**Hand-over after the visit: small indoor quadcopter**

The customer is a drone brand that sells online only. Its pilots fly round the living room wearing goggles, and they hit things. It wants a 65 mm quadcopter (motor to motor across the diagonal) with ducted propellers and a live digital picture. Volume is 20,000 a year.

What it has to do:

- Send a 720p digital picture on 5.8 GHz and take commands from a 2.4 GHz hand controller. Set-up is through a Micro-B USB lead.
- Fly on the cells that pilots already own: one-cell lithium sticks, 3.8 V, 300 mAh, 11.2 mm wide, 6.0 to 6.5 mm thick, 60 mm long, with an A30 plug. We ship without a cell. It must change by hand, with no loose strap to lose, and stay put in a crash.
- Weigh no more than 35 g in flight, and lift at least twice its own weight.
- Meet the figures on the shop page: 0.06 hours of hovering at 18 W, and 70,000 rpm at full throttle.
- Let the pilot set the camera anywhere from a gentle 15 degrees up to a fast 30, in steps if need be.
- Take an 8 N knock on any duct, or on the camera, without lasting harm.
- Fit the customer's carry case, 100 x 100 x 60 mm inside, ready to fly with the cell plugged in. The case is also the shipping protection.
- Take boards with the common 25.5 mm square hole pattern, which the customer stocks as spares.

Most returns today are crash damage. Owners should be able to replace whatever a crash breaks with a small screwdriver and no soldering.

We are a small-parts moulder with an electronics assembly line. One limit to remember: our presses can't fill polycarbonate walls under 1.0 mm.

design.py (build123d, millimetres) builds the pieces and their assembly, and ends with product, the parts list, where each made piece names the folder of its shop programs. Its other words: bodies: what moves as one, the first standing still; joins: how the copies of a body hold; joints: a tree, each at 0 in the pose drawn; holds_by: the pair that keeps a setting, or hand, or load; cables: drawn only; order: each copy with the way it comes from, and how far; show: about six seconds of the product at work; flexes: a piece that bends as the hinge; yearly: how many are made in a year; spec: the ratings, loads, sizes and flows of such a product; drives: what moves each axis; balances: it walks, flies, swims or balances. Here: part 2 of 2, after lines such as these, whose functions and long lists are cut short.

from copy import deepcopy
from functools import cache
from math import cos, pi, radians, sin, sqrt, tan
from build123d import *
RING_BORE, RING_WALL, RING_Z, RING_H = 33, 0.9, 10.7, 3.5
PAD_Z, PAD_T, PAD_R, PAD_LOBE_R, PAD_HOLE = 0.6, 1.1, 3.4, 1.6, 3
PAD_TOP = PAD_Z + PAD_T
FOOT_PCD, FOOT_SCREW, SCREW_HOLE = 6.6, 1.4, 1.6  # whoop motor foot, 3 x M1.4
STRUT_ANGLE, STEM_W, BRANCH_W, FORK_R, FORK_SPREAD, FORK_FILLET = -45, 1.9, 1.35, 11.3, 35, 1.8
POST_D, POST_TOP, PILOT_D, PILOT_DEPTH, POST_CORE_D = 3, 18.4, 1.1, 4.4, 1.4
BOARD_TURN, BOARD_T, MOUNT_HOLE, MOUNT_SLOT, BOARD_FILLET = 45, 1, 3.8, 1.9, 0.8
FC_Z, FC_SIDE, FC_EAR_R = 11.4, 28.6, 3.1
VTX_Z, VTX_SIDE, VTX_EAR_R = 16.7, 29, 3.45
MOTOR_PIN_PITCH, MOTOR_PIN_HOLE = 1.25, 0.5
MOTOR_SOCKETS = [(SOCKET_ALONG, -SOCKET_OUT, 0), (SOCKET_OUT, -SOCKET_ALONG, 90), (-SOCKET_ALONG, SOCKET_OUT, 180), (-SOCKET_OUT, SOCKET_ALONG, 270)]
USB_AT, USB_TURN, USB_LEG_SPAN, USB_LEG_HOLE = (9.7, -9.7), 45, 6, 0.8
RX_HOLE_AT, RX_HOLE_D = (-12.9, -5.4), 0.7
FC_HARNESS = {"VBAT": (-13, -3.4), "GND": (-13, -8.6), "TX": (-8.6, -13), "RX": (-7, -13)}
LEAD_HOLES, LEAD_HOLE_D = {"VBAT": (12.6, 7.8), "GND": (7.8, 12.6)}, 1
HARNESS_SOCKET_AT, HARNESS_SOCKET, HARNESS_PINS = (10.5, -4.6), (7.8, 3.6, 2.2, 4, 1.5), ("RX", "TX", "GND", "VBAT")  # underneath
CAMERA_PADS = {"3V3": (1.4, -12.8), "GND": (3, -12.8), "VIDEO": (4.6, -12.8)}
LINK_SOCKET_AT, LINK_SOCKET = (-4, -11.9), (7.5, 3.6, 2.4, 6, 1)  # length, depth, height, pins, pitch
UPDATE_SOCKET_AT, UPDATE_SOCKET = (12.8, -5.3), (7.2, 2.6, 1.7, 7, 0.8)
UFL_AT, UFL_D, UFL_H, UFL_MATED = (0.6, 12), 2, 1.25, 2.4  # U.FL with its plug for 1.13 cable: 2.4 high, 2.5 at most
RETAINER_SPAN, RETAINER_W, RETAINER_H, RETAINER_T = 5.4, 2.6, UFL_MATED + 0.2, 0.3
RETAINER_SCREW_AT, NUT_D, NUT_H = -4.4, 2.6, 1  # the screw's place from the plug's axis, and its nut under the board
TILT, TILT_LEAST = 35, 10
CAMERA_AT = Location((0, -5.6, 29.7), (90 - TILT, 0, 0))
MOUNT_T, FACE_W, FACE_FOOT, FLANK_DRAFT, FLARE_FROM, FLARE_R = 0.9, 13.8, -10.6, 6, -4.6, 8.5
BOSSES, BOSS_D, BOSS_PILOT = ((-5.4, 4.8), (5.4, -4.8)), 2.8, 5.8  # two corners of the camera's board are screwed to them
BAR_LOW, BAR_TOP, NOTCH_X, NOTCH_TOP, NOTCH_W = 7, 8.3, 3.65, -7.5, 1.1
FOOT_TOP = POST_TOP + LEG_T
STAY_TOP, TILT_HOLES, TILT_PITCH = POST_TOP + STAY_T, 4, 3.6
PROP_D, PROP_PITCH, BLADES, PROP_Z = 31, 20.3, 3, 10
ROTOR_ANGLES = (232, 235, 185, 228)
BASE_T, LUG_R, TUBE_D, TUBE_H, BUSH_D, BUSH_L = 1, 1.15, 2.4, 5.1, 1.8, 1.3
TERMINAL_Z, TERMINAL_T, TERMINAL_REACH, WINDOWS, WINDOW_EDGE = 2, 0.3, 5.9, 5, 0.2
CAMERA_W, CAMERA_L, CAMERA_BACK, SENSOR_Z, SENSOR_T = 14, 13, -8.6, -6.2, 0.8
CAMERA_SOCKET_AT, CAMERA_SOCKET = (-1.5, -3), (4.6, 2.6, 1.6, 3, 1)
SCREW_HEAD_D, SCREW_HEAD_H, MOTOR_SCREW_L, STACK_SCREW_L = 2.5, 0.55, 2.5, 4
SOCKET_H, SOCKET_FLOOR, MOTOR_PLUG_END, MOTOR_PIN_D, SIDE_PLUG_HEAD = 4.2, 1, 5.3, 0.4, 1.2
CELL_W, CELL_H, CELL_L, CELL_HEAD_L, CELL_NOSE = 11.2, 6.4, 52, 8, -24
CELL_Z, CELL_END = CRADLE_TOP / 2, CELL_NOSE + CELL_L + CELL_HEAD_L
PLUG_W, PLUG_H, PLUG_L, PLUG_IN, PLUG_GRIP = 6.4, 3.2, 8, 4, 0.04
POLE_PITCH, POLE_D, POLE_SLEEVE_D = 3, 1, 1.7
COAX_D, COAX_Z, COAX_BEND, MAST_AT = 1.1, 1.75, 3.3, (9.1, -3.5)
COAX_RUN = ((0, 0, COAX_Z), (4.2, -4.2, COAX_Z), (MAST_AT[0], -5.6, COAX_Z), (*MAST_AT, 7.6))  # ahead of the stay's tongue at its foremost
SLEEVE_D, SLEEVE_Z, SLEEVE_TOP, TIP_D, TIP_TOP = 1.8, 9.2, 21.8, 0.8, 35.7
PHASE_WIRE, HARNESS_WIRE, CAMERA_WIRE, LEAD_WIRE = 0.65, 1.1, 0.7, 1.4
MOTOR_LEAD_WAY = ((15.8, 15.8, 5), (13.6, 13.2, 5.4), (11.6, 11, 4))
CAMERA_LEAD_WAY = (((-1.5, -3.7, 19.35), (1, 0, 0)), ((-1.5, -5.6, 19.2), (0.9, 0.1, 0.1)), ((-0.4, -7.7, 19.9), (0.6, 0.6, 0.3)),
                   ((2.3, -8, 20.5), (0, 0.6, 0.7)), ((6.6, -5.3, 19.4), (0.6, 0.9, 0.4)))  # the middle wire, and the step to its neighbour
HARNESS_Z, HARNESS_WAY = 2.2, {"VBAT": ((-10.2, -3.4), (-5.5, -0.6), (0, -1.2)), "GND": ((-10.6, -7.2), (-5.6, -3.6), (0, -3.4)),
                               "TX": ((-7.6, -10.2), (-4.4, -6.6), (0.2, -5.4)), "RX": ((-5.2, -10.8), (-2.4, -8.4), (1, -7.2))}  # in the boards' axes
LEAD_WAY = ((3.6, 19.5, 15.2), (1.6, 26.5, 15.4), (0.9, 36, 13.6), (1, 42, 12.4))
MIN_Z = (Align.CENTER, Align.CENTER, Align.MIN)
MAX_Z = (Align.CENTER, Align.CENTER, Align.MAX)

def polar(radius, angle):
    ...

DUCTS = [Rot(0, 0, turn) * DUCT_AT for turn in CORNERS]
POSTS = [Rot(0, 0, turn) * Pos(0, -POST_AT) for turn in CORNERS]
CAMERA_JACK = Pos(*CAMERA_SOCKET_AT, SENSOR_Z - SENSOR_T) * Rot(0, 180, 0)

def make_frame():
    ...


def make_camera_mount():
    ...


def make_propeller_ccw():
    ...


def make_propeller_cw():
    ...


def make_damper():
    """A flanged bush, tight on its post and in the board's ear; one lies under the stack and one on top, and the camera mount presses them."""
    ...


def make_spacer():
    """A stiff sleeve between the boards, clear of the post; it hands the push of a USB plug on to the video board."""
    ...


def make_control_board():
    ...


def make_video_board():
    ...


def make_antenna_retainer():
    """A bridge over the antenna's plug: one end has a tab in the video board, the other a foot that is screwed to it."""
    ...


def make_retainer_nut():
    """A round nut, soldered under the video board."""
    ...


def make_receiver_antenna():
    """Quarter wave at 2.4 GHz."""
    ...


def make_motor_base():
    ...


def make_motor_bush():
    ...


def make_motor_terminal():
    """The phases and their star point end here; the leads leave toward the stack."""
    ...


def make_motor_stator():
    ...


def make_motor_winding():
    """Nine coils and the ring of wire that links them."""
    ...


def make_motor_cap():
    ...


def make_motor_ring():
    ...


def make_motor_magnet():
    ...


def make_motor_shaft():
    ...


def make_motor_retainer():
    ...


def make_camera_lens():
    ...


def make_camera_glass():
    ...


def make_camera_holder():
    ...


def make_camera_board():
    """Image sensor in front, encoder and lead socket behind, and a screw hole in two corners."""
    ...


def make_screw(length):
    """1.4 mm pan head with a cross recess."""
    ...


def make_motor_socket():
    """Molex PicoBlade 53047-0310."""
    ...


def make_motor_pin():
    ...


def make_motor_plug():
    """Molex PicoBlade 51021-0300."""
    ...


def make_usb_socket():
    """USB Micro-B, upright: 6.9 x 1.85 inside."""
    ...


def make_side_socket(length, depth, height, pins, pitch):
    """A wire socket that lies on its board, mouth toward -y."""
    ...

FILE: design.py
@cache
def make_side_plug(length, depth, height, pins, pitch):
    """The plug of a side socket; its contacts lie off the middle, so that it goes in one way up only."""
    with BuildPart() as part:
        with Locations((0, -0.8, height * 0.5)):
            Box(length - 1.2 + PLUG_GRIP, depth, height - 0.9 + PLUG_GRIP)
        with Locations((0, -(depth + SIDE_PLUG_HEAD) / 2, height * 0.5)):
            Box(length - 0.4, SIDE_PLUG_HEAD, height - 0.3)
        with Locations((0, 0.3, height * 0.4)), GridLocations(pitch, 0, pins, 1):
            Box(0.2, depth - 0.8, 0.35, mode=Mode.SUBTRACT)
    return part.part


@cache
def make_antenna_socket():
    """Hirose U.FL."""
    with BuildPart() as part:
        Box(2.6, 2.6, 0.35, align=MIN_Z)
        Cylinder(UFL_D / 2, UFL_H, align=MIN_Z)
    return part.part


@cache
def make_video_antenna():
    """U.FL plug, coaxial cable and the dipole's bare tip."""
    with BuildPart() as part:
        with BuildLine() as path:
            FilletPolyline(*COAX_RUN, (*MAST_AT, SLEEVE_TOP), radius=COAX_BEND)
        with BuildSketch(Plane(COAX_RUN[0], z_dir=Vector(COAX_RUN[1]) - COAX_RUN[0])):
            Circle(COAX_D / 2)
        sweep(path=path.wire())
        with Locations((*MAST_AT, SLEEVE_TOP)):
            Cylinder(TIP_D / 2, TIP_TOP - SLEEVE_TOP, align=MIN_Z)
        with Locations((0, 0, UFL_MATED)):
            Cylinder(1.3, UFL_MATED - 0.4, align=MAX_Z)
        Cylinder(UFL_D / 2, UFL_H, align=MIN_Z, mode=Mode.SUBTRACT)
    return part.part


@cache
def make_antenna_sleeve():
    with BuildPart() as part:
        with Locations((*MAST_AT, SLEEVE_Z)):
            Cylinder(SLEEVE_D / 2, SLEEVE_TOP - SLEEVE_Z, align=MIN_Z)
            chamfer(part.edges().filter_by(GeomType.CIRCLE), 0.7, 0.25, reference=part.faces().filter_by(GeomType.CYLINDER)[0])
            Hole(COAX_D / 2)
    return part.part


@cache
def make_cell():
    with BuildPart() as part:
        with BuildSketch(Plane.XZ):
            RectangleRounded(CELL_W, CELL_H, 1.2)
        extrude(amount=-CELL_L)
        fillet(part.edges().group_by(Axis.Y)[0], 1)
    return part.part


@cache
def make_cell_cap():
    with BuildPart() as part:
        with BuildSketch(Plane.XZ.offset(-CELL_L)):
            RectangleRounded(CELL_W, CELL_H, 1.2)
        extrude(amount=-CELL_HEAD_L, taper=4)
        with Locations((0, CELL_L + CELL_HEAD_L)):
            add(make_battery_plug(0), mode=Mode.SUBTRACT)
            with GridLocations(POLE_PITCH, 0, 2, 1):
                add(make_cell_terminal(), mode=Mode.SUBTRACT)
                add(make_plug_contact(), mode=Mode.SUBTRACT)
    return part.part


@cache
def make_cell_terminal():
    """A sleeve for the plug's pin, on the tab that leaves the pouch."""
    with BuildPart() as part:
        with BuildSketch(Plane.XZ.offset(PLUG_IN)):
            Circle(POLE_SLEEVE_D / 2)
        extrude(amount=CELL_HEAD_L - PLUG_IN - 1)
        with Locations((0, -CELL_HEAD_L)):
            Box(2, 1.2, 0.3, align=(Align.CENTER, Align.MIN, Align.CENTER))
        add(make_plug_contact(), mode=Mode.SUBTRACT)
    return part.part


@cache
def make_plug_contact():
    with BuildPart() as part:
        with BuildSketch(Plane.XZ.offset(PLUG_IN - PLUG_L)):
            Circle(POLE_D / 2)
        extrude(amount=PLUG_L + 2.2)
        chamfer(part.edges().sort_by(Axis.Y)[0], 0.25)
    return part.part


@cache
def make_battery_plug(grip=PLUG_GRIP):
    """Two poles, keyed by its bevelled corners."""
    with BuildPart() as part:
        with BuildSketch(Plane.XZ) as nose:
            Rectangle(PLUG_W + grip, PLUG_H + grip)
            chamfer(nose.vertices().group_by(Axis.Y)[-1], 0.8)
        extrude(amount=PLUG_IN)
        with BuildSketch(Plane.XZ):
            RectangleRounded(PLUG_W + 0.8, PLUG_H + 0.8, 0.6)
        extrude(amount=PLUG_IN - PLUG_L)
        with GridLocations(POLE_PITCH, 0, 2, 1):
            add(make_plug_contact(), mode=Mode.SUBTRACT)
    return part.part


# ---------------------------------------------------------------- assembly

FC_AT, VTX_AT = (Location((0, 0, z), (0, 0, BOARD_TURN)) for z in (FC_Z, VTX_Z))
VTX_FACE = VTX_AT * Pos(0, 0, BOARD_T)
MOTORS = [place * Pos(0, 0, PAD_TOP) for place in DUCTS]
BELLS = [Pos(place.position) * Rot(0, 0, angle) for place, angle in zip(MOTORS, ROTOR_ANGLES)]
PROPS = [place * Pos(0, 0, PROP_Z - PAD_TOP) for place in BELLS]
FOOT_HOLES = [polar(FOOT_PCD / 2, STRUT_ANGLE + 120 * k) for k in range(3)]
SOCKETS = [FC_AT * Pos(x, y) * Rot(0, 0, turn) * Rot(180, 0, 0) for x, y, turn in MOTOR_SOCKETS]
HARNESS_JACK = VTX_AT * Pos(*HARNESS_SOCKET_AT) * Rot(0, 0, 90) * Rot(180, 0, 0)
STACK_SCREWS = [place * Pos(0, 0, z) for place, z in zip(POSTS, (FOOT_TOP, FOOT_TOP, STAY_TOP, FOOT_TOP))]
ANTENNA_AT = Pos((VTX_FACE * Pos(*UFL_AT)).position)
RETAINER_SCREW = VTX_FACE * Pos(UFL_AT[0] + RETAINER_SCREW_AT, UFL_AT[1])
CELL_AT = Pos(0, CELL_NOSE, CELL_Z)
POLES_AT = [Pos(side * POLE_PITCH / 2, CELL_END, CELL_Z) for side in (1, -1)]

if __name__ == "__main__":
    assembly = Compound(children=[
        Location((0, 0, 0)) * make_frame(),  # Frame-1
        *[place * make_motor_base() for place in MOTORS],  # Motor base
        *[place * Pos(0, 0, z) * make_motor_bush() for place in MOTORS for z in (0, TUBE_H - BUSH_L)],  # Motor bush
        *[place * make_motor_terminal() for place in MOTORS],  # Motor terminal board
        *[place * make_motor_stator() for place in MOTORS],  # Motor stator
        *[place * make_motor_winding() for place in MOTORS],  # Motor winding
        *[place * make_motor_cap() for place in BELLS],  # Motor bell cap
        *[place * make_motor_ring() for place in BELLS],  # Motor flux ring
        *[place * make_motor_magnet() for place in BELLS],  # Motor rotor magnet
        *[place * make_motor_shaft() for place in BELLS],  # Motor shaft
        *[place * make_motor_retainer() for place in BELLS],  # Motor shaft retainer
        *[place * Pos(hole.X, hole.Y, PAD_Z) * Rot(180, 0, 0) * make_screw(MOTOR_SCREW_L) for place in DUCTS for hole in FOOT_HOLES],  # Motor screw
        *[place * make_propeller_ccw() for place in PROPS[0::2]],  # Propeller CCW
        *[place * make_propeller_cw() for place in PROPS[1::2]],  # Propeller CW
        *[place * end * make_damper() for end in (Pos(0, 0, RING_Z), Pos(0, 0, POST_TOP) * Rot(180, 0, 0)) for place in POSTS],  # Damper
        *[place * Pos(0, 0, FC_Z + BOARD_T) * make_spacer() for place in POSTS],  # Board spacer
        FC_AT * make_control_board(),  # Flight controller board-1
        *[place * make_motor_socket() for place in SOCKETS],  # Motor socket
        *[place * Pos(k * MOTOR_PIN_PITCH, 0) * make_motor_pin() for place in SOCKETS for k in (-1, 0, 1)],  # Motor socket pin
        *[place * make_motor_plug() for place in SOCKETS],  # Motor plug
        FC_AT * Pos(*USB_AT) * Rot(0, 0, USB_TURN) * Rot(180, 0, 0) * make_usb_socket(),  # USB socket-1
        Pos((FC_AT * Pos(*RX_HOLE_AT)).position) * make_receiver_antenna(),  # Receiver antenna-1
        VTX_AT * make_video_board(),  # Video transmitter board-1
        VTX_FACE * Pos(*LINK_SOCKET_AT) * make_side_socket(*LINK_SOCKET),  # Link socket-1
        VTX_FACE * Pos(*UPDATE_SOCKET_AT) * Rot(0, 0, 90) * make_side_socket(*UPDATE_SOCKET),  # Update socket-1
        HARNESS_JACK * make_side_socket(*HARNESS_SOCKET),  # Harness socket-1
        HARNESS_JACK * make_side_plug(*HARNESS_SOCKET),  # Harness plug-1
        VTX_FACE * Pos(*UFL_AT) * make_antenna_socket(),  # Antenna socket-1
        VTX_FACE * Pos(*UFL_AT) * make_antenna_retainer(),  # Antenna retainer-1
        RETAINER_SCREW * Pos(0, 0, -BOARD_T) * make_retainer_nut(),  # Retainer nut-1
        RETAINER_SCREW * Pos(0, 0, RETAINER_T) * make_screw(MOTOR_SCREW_L),  # Retainer screw-1
        ANTENNA_AT * make_video_antenna(),  # Video antenna-1
        ANTENNA_AT * make_antenna_sleeve(),  # Video antenna sleeve-1
        CAMERA_AT * make_camera_mount(),  # Camera mount-1
        CAMERA_AT * make_camera_lens(),  # Camera lens barrel-1
        CAMERA_AT * make_camera_glass(),  # Camera front glass-1
        CAMERA_AT * make_camera_holder(),  # Camera lens holder-1
        CAMERA_AT * make_camera_board(),  # Camera sensor board-1
        CAMERA_AT * CAMERA_JACK * make_side_plug(*CAMERA_SOCKET),  # Camera plug-1
        *[CAMERA_AT * Pos(x, y, SENSOR_Z - SENSOR_T) * Rot(180, 0, 0) * make_screw(STACK_SCREW_L) for x, y in BOSSES],  # Camera screw
        *[place * make_screw(STACK_SCREW_L) for place in STACK_SCREWS],  # Stack screw
        CELL_AT * make_cell(),  # Battery-1
        CELL_AT * make_cell_cap(),  # Battery cap-1
        *[place * make_cell_terminal() for place in POLES_AT],  # Battery terminal
        Pos(0, CELL_END, CELL_Z) * make_battery_plug(),  # Battery plug-1
        *[place * make_plug_contact() for place in POLES_AT],  # Battery plug contact
    ])


# ---------------------------------------------------------------- wiring

def spot(place, x=0, y=0, z=0):
    return (place * Pos(x, y, z)).position


def cable(d, colour, points, bodies=None):
    """A wire through points, each with the way that it runs there."""
    points = [Vector(p) for p in points]
    pulls = [Vector(), *[(b - a) / (b - a).length ** 2 for a, b in zip(points, points[1:])], Vector()]
    ways = [(before + after).normalized() for before, after in zip(pulls, pulls[1:])]
    return {"d": d, "finish": f"{colour} plastic",
            "through": [[body, list(p), list(way)] for body, p, way in zip(bodies or ["frame"] * len(points), points, ways)]}


def motor_leads(n):
    """Three phases, twisted once, from the motor's terminal board to its plug."""
    motor, socket = MOTORS[n], SOCKETS[n]
    sx, sy = (1 if v > 0 else -1 for v in (motor.position.X, motor.position.Y))
    tab, plug = motor * Rot(0, 0, STRUT_ANGLE + 180), spot(socket, z=MOTOR_PLUG_END)
    path = Spline(spot(tab, TERMINAL_REACH + 1.5, 0, TERMINAL_Z), *[(sx * x, sy * y, z) for x, y, z in MOTOR_LEAD_WAY], plug + Vector(0, sy * 1.6, -3.4))
    leads = []
    for k in (-1, 0, 1):
        twist = []
        for step in range(1, 8):
            way = path % (step / 8)
            across = way.cross(Axis.Z.direction).normalized()
            turn = radians(120 * k + 60 * step)
            twist.append(path @ (step / 8) + (across * cos(turn) + across.cross(way) * sin(turn)) * PHASE_WIRE * 0.62)
        start = [spot(tab, TERMINAL_REACH + run, k * spread, TERMINAL_Z + TERMINAL_T / 2) for run, spread in ((0, 1), (1.2, 0.85))]
        end = [spot(socket, k * MOTOR_PIN_PITCH, 0, MOTOR_PLUG_END + run) for run in (1.4, 0)]
        leads.append(cable(PHASE_WIRE, "black", start + twist + end))
    return leads


def out_of_plug(jack, socket, pin, straight):
    """Where a wire leaves a side plug, and a point straight on from there."""
    _, depth, height, pins, pitch = socket
    return [spot(jack, (pin - (pins - 1) / 2) * pitch, -depth / 2 - SIDE_PLUG_HEAD - run, height / 2) for run in (0, straight)]


def harness():
    """Cell voltage, ground and the serial pair: soldered to the control board, and long enough to be plugged into the video board before it is lowered."""
    leads = []
    for net, colour in (("VBAT", "red"), ("GND", "black"), ("TX", "yellow"), ("RX", "#12a07c")):
        way = [spot(FC_AT, *point, BOARD_T + HARNESS_Z) for point in HARNESS_WAY[net]]
        leads.append(cable(HARNESS_WIRE, colour, [spot(FC_AT, *FC_HARNESS[net], BOARD_T + HARNESS_WIRE / 2), *way,
                                                  *out_of_plug(HARNESS_JACK, HARNESS_SOCKET, HARNESS_PINS.index(net), 3)[::-1]]))
    return leads


def camera_lead():
    """Supply, ground and video: soldered to the video board and plugged into the camera; they pass under its board, with their slack behind the front leg."""
    leads = []
    for k, (net, colour) in enumerate((("3V3", "red"), ("GND", "white"), ("VIDEO", "yellow"))):
        pad = CAMERA_PADS[net]
        points = [*out_of_plug(CAMERA_AT * CAMERA_JACK, CAMERA_SOCKET, 2 - k, 0.5), *[Vector(p) + Vector(step) * (k - 1) for p, step in CAMERA_LEAD_WAY],
                  spot(VTX_FACE, pad[0] - 0.2, pad[1] + 2.8, 1), spot(VTX_FACE, *pad, CAMERA_WIRE / 2)]
        leads.append(cable(CAMERA_WIRE, colour, points, ["camera"] * 3 + ["frame"] * (len(points) - 3)))
    return leads


def battery_lead():
    """22 AWG, from the control board over the rear bridge and round into the plug."""
    leads = []
    for net, colour, side in (("VBAT", "red", 1), ("GND", "black", -1)):
        hole, end = spot(FC_AT, *LEAD_HOLES[net], BOARD_T), CELL_END + PLUG_L - PLUG_IN
        leads.append(cable(LEAD_WIRE, colour, [hole, hole + Vector(side * 0.2, 1.2, 2), *[(side * x, y, z) for x, y, z in LEAD_WAY],
                                               (side * 1.4, end + 5.5, CELL_Z + 4.5), (side * POLE_PITCH / 2, end + 2, CELL_Z + 0.3), (side * POLE_PITCH / 2, end, CELL_Z)]))
    return leads


# ---------------------------------------------------------------- product

ROTORS = ("front right rotor", "rear right rotor", "rear left rotor", "front left rotor")
SENSE = (1, -1, 1, -1)  # anticlockwise from above is positive
PROP_COPIES = ("Propeller CCW-1", "Propeller CW-1", "Propeller CCW-2", "Propeller CW-2")
MOTOR = "brushless outrunner motor 0702, 28000 KV, 1S, 9N12P, shaft 1"
PROPELLER = f"propeller 1208, {PROP_D} mm, 0.8 inch pitch, 3 blades, for a 1 mm shaft"
CAMERA = "FPV camera module 14 x 14, 720p composite, 3.3 to 5 V, 0.5 W"
CELL = "lithium polymer stick cell 1S, 3.8 V, 0.3 Ah, 75C, with A30 socket"
CELL_PLUG = "A30 battery plug, 2 poles, 15 A"
DIPOLE = "dipole antenna 5.8 GHz with U.FL plug"
HEADER = "Molex PicoBlade 53047-0310 header, 3 pins"
MOTOR_TORQUE, MOTOR_PEAK, MOTOR_RPM = 0.001, 0.0014, 70000  # 3 A and 4 A at 0.34 mN m/A
TURNING = ("Motor bell cap", "Motor flux ring", "Motor rotor magnet", "Motor shaft", "Motor shaft retainer")
STANDING = ("Motor base", "Motor terminal board", "Motor stator", "Motor winding")
CAMERA_COPIES = ["Camera lens barrel-1", "Camera front glass-1", "Camera lens holder-1", "Camera sensor board-1"]
LENS_AXIS = spot(CAMERA_AT, z=1) - CAMERA_AT.position
UP, DOWN, REAR = [0, 0, 1], [0, 0, -1], [0, 1, 0]
FC, VTX = "Flight controller board-1", "Video transmitter board-1"


def copies(name, count, first=1):
    return [f"{name}-{n}" for n in range(first, first + count)]


def bought(name, material, finish, grams, **more):
    return {"bought": name, "material": material, "finish": finish, "grams": grams, **more}


def male(length, pitch):
    return [{"male": True, "d": FOOT_SCREW, "pitch": pitch, "from": [0, 0, 0], "to": [0, 0, -length]}]


def facing(jack):
    return list(spot(jack, y=-1) - jack.position)


def spin(turns):
    return {name: sense * 360 * t for name, sense, t in zip(ROTORS, SENSE, turns)}


product = {
    "name": "65 mm ducted FPV quadcopter drone",
    "yearly": 20000,
    "pieces": {
        "Frame": {"folder": "frame", "material": "PP", "finish": "#f1efec plastic"},
        "Camera mount": {"folder": "camera_mount", "material": "PP", "finish": "#e4e4e6 plastic"},
        "Propeller CCW": bought(f"{PROPELLER}, anticlockwise", "PC", "clear", 0.21),
        "Propeller CW": bought(f"{PROPELLER}, clockwise", "PC", "clear", 0.21),
        "Damper": {"folder": "damper", "material": "silicone", "finish": "black rubber"},
        "Board spacer": {"folder": "board_spacer", "material": "PA6", "finish": "black plastic"},
        "Flight controller board": {"folder": "control_board", "material": "FR4", "finish": "#17181a plastic"},
        "Video transmitter board": {"folder": "video_board", "material": "FR4", "finish": "#17181a plastic"},
        "Receiver antenna": {"folder": "receiver_antenna", "material": "copper", "finish": "copper"},
        "Antenna retainer": {"folder": "antenna_retainer", "material": "brass C260", "finish": "brass"},
        "Motor base": bought(MOTOR, "aluminium", "black paint", 0.13, threads=[
            {"male": False, "d": FOOT_SCREW, "pitch": 0.3, "from": [h.X, h.Y, 0], "to": [h.X, h.Y, BASE_T]} for h in FOOT_HOLES]),
        "Motor bush": bought(MOTOR, "brass", "brass", 0.02),
        "Motor terminal board": bought(MOTOR, "FR4", "black plastic", 0.03),
        "Motor stator": bought(MOTOR, "electrical steel", "#3c6b4a paint", 0.28),
        "Motor winding": bought(MOTOR, "copper", "copper", 0.23),
        "Motor bell cap": bought(MOTOR, "aluminium", "black paint", 0.11, inside="#d01c30 paint"),
        "Motor flux ring": bought(MOTOR, "steel", "black paint", 0.23),
        "Motor rotor magnet": bought(MOTOR, "neodymium", "nickel", 0.29),
        "Motor shaft": bought(MOTOR, "stainless steel", "stainless steel", 0.08),
        "Motor shaft retainer": bought(MOTOR, "brass", "brass", 0.02),
        "Motor plug": bought("Molex PicoBlade 51021-0300 plug, 3 pins", "nylon", "white plastic", 0.05),
        "Motor socket": bought(HEADER, "nylon", "#e6d6b8 plastic", 0.07),
        "Motor socket pin": bought(HEADER, "brass", "tin", 0.006),
        **{name: bought("pan head screw M1.4 x 2.5, cross recess, thread lock", "steel", "nickel", 0.043, threads=male(MOTOR_SCREW_L, 0.3))
           for name in ("Motor screw", "Retainer screw")},
        "Retainer nut": bought("round nut M1.4 x 1, for soldering to a board", "brass", "tin", 0.03, threads=[
            {"male": False, "d": FOOT_SCREW, "pitch": 0.3, "from": [0, 0, -NUT_H], "to": [0, 0, 0]}]),
        **{name: bought("thread-forming pan head screw 1.4 x 4, cross recess", "steel", "nickel", 0.055, threads=male(STACK_SCREW_L, -0.45))
           for name in ("Stack screw", "Camera screw")},
        "USB socket": bought("USB Micro-B socket, upright", "stainless steel", "stainless steel", 0.25),
        "Link socket": bought("wire socket, 6 pins at 1 mm, side entry", "nylon", "#dcc8b8 plastic", 0.1),
        "Update socket": bought("wire socket, 7 pins at 0.8 mm, side entry", "nylon", "#e6d2b4 plastic", 0.05),
        "Harness socket": bought("wire socket, 4 pins at 1.5 mm, side entry, 3 A", "nylon", "black plastic", 0.1),
        "Harness plug": bought("keyed wire plug, 4 pins at 1.5 mm, 3 A", "nylon", "black plastic", 0.07),
        "Camera plug": bought("keyed wire plug, 3 pins at 1 mm", "nylon", "white plastic", 0.02),
        "Antenna socket": bought("U.FL coaxial socket", "brass", "gold", 0.02),
        "Video antenna": bought(DIPOLE, "copper", "#c9c2b8 plastic", 0.17),
        "Video antenna sleeve": bought(DIPOLE, "polyolefin", "black plastic", 0.03),
        "Camera lens barrel": bought(CAMERA, "PC", "black plastic", 0.6),
        "Camera front glass": bought(CAMERA, "glass", "#16131f glass", 0.15),
        "Camera lens holder": bought(CAMERA, "PC", "black plastic", 0.25),
        "Camera sensor board": bought(CAMERA, "FR4", "#17181a plastic", 0.6),
        "Battery": bought(CELL, "aluminium foil", "#c8c8ca plastic", 7.4),
        "Battery cap": bought(CELL, "PA6", "black plastic", 0.5),
        "Battery terminal": bought(CELL, "brass", "gold", 0.05),
        "Battery plug": bought(CELL_PLUG, "PA6", "black plastic", 0.22),
        "Battery plug contact": bought(CELL_PLUG, "brass", "gold", 0.07),
    },
    "bodies": {"frame": ["Frame-1"],
               **{name: [f"{piece}-{n + 1}" for piece in TURNING] + [PROP_COPIES[n]] for n, name in enumerate(ROTORS)},
               "camera": ["Camera mount-1", *CAMERA_COPIES, "Camera plug-1", *copies("Camera screw", 2)]},
    "joins": [
        *[[prop, shaft, "press"] for prop, shaft in zip(PROP_COPIES, copies("Motor shaft", 4))],
        *[[pin, FC, "solder"] for pin in copies("Motor socket pin", 12)],
        *[[pin, f"Motor socket-{k // 3 + 1}", "press"] for k, pin in enumerate(copies("Motor socket pin", 12))],
        *[[plug, socket, "press"] for plug, socket in zip(copies("Motor plug", 4), copies("Motor socket", 4))],  # a friction lock, pulled by hand
        *[[part, FC, "solder"] for part in ("USB socket-1", "Receiver antenna-1")],
        *[[part, VTX, "solder"] for part in ("Link socket-1", "Update socket-1", "Harness socket-1", "Antenna socket-1", "Retainer nut-1")],
        ["Harness plug-1", "Harness socket-1", "press"],  # a friction lock
        ["Camera plug-1", "Camera sensor board-1", "press"],  # a friction lock
        ["Video antenna-1", "Antenna socket-1", "press"],  # the U.FL plug snaps on, and the retainer keeps it there
        ["Battery-1", "Frame-1", "clamp"],  # it slides in and out by hand between four sprung straps, which are drawn as moulded
        ["Battery cap-1", "Battery-1", "glue"],  # the cell is sold with its cap taped on
        ["Battery plug-1", "Battery cap-1", "press"],  # its contacts hold it by friction
    ],
    "joints": [
        *[{"name": name, "type": "hinge", "on": "frame", "moves": name, "at": list(place.position), "axis": UP} for name, place in zip(ROTORS, MOTORS)],
        # No pin: the mount's face turns with the camera, its feet stay on their posts while legs and stay bend,
        # and the stay's holes give 35, 26, 18 and 10 degrees
        {"name": "camera tilt", "type": "hinge", "on": "frame", "moves": "camera", "at": list(spot(CAMERA_AT, 0, NOTCH_TOP, MOUNT_T)), "axis": [1, 0, 0],
         "range": [0, TILT - TILT_LEAST], "flexes": "Camera mount-1", "holds_by": ["Stack screw-3", "Camera mount-1"]},
    ],
    "drives": [{"joint": name, "by": [f"Motor stator-{n + 1}", f"Motor rotor magnet-{n + 1}"], "rated": MOTOR_TORQUE, "peak": MOTOR_PEAK,
                "speed": MOTOR_RPM * 6, "brake": False} for n, name in enumerate(ROTORS)],
    "balances": True,  # it flies
    # Rails:   cell, 3.8 V (4.35 full), held to 15 A by the control board: A30 plug and 22 AWG lead to the control board; unplugging is the only switch
    #          no fuse or protection circuit, which would cut the motors in flight
    #          cell voltage, 5.3 W (1.2 A, and 1.8 A from an empty cell): red and black of the harness, by its 3 A plug to the video board
    #          control board: 5 V 1 A boost converter, then 3.3 V 0.3 A for controller, gyro, log memory and receiver
    #          video board: 5 V boost converter, then 3.3 V for camera, chips and amplifier, and 1.2 V for their cores
    # Motors:  each has a bridge of transistors for 12 A (15 A for 3 s, as with a blocked propeller) on the control board, with copper for its 4 A, and three wires to its socket there
    #          its driver runs on the cell's voltage, and so switches both gates of a leg from rail to rail
    #          the plugs are those of all such motors and cells: about 1 A a motor in hover, the peaks for seconds and in the draught; the control board eases long bursts back toward hover
    #          no brakes or encoders: the drivers read back-EMF
    # Sensors: gyro on SPI, cell voltage divider and current shunt on the control board; thermistor on the video board; camera by its plug and three wires to the video board
    # Links:   overlay data on yellow and green of the harness; receiver on its wire antenna; video on the dipole
    # USB:     set-up data only; the cell is charged off the aircraft, and the pilot lands on the voltage warning
    # Heat:    both boards lie open in the propellers' draught, and need it under load
    #          while the motors stand, the video board lowers its transmit power, and switches off if still too hot; never in flight
    # Stop:    disarming or loss of the radio link shuts all bridges off
    "cables": [*[lead for n in range(4) for lead in motor_leads(n)], *harness(), *camera_lead(), *battery_lead()],
    "order": [
        {"put": ["Frame-1"]},
        *[{"put": [f"{piece}-{n + 1}" for piece in STANDING + TURNING] + copies("Motor bush", 2, 2 * n + 1), "from": UP, "travel": 20} for n in range(4)],
        {"put": copies("Motor screw", 12), "from": DOWN, "travel": 8},
        {"put": copies("Damper", 4), "from": UP, "travel": 12},
        # The harness and the battery lead are soldered to the control board, and the camera's lead to the video board, while these lie on the bench.
        {"group": "control", "steps": [
            {"put": [FC]},
            *[{"put": [f"Motor socket-{n + 1}", *copies("Motor socket pin", 3, 3 * n + 1)], "from": DOWN, "travel": 8} for n in range(4)],
            {"put": ["USB socket-1"], "from": DOWN, "travel": 8},
            {"put": ["Receiver antenna-1"], "from": UP, "travel": 8}]},
        {"put": ["@control"], "from": UP, "travel": 20},
        {"put": copies("Motor plug", 4), "from": DOWN, "travel": 15},
        {"put": copies("Board spacer", 4), "from": UP, "travel": 12},
        {"group": "video", "steps": [
            {"put": [VTX]},
            {"put": ["Link socket-1", "Update socket-1", "Antenna socket-1"], "from": UP, "travel": 8},
            {"put": ["Harness socket-1"], "from": DOWN, "travel": 8},
            {"put": ["Retainer nut-1"], "from": DOWN, "travel": 8},
            {"put": ["Video antenna-1", "Video antenna sleeve-1"], "from": UP, "travel": 8},
            {"put": ["Antenna retainer-1"], "from": UP, "travel": 8},
            {"put": ["Retainer screw-1"], "from": UP, "travel": 8},
            {"put": ["Harness plug-1"], "from": facing(HARNESS_JACK), "travel": 6}]},
        {"put": ["@video"], "from": UP, "travel": 25},
        {"put": copies("Damper", 4, 5), "from": UP, "travel": 8},
        {"group": "head", "steps": [
            {"put": ["Camera mount-1"]},
            {"put": CAMERA_COPIES, "path": [list(LENS_AXIS * -11.5), [30, 0, 0]]},
            {"put": copies("Camera screw", 2), "from": list(-LENS_AXIS), "travel": 8},
            {"put": ["Camera plug-1"], "from": facing(CAMERA_AT * CAMERA_JACK), "travel": 6}]},
        {"put": ["@head"], "from": UP, "travel": 40},
        {"put": copies("Stack screw", 4), "from": UP, "travel": 10},
        {"put": list(PROP_COPIES), "from": UP, "travel": 10},
        {"put": ["Battery-1", "Battery cap-1", *copies("Battery terminal", 2)], "from": REAR, "travel": 70},
        {"put": ["Battery plug-1", *copies("Battery plug contact", 2)], "from": REAR, "travel": 10},
    ],
    "show": [
        {"move": {"camera tilt": TILT - TILT_LEAST}, "seconds": 0.7},
        {"move": {"camera tilt": 0}, "seconds": 0.7},
        {"move": spin((1, 1, 1, 1)), "seconds": 1},  # armed
        {"move": spin((4, 4, 4, 4)), "seconds": 1.1, "steady": True},  # climb
        {"move": spin((6, 7, 7, 6)), "seconds": 0.9, "steady": True},  # pitch forward
        {"move": spin((9, 10, 9, 8)), "seconds": 0.9, "steady": True},  # roll
        {"move": spin((12, 12, 12, 10)), "seconds": 0.9, "steady": True},  # yaw
    ],
    # 23.27 g and a cell of 8 g; watts and hours are those of hovering, rpm that of full throttle
    "spec": {"grams": 31.3, "size": [81, 81, None], "volts": 3.8, "watts": 18, "run_hours": 0.06, "rpm": MOTOR_RPM},
}
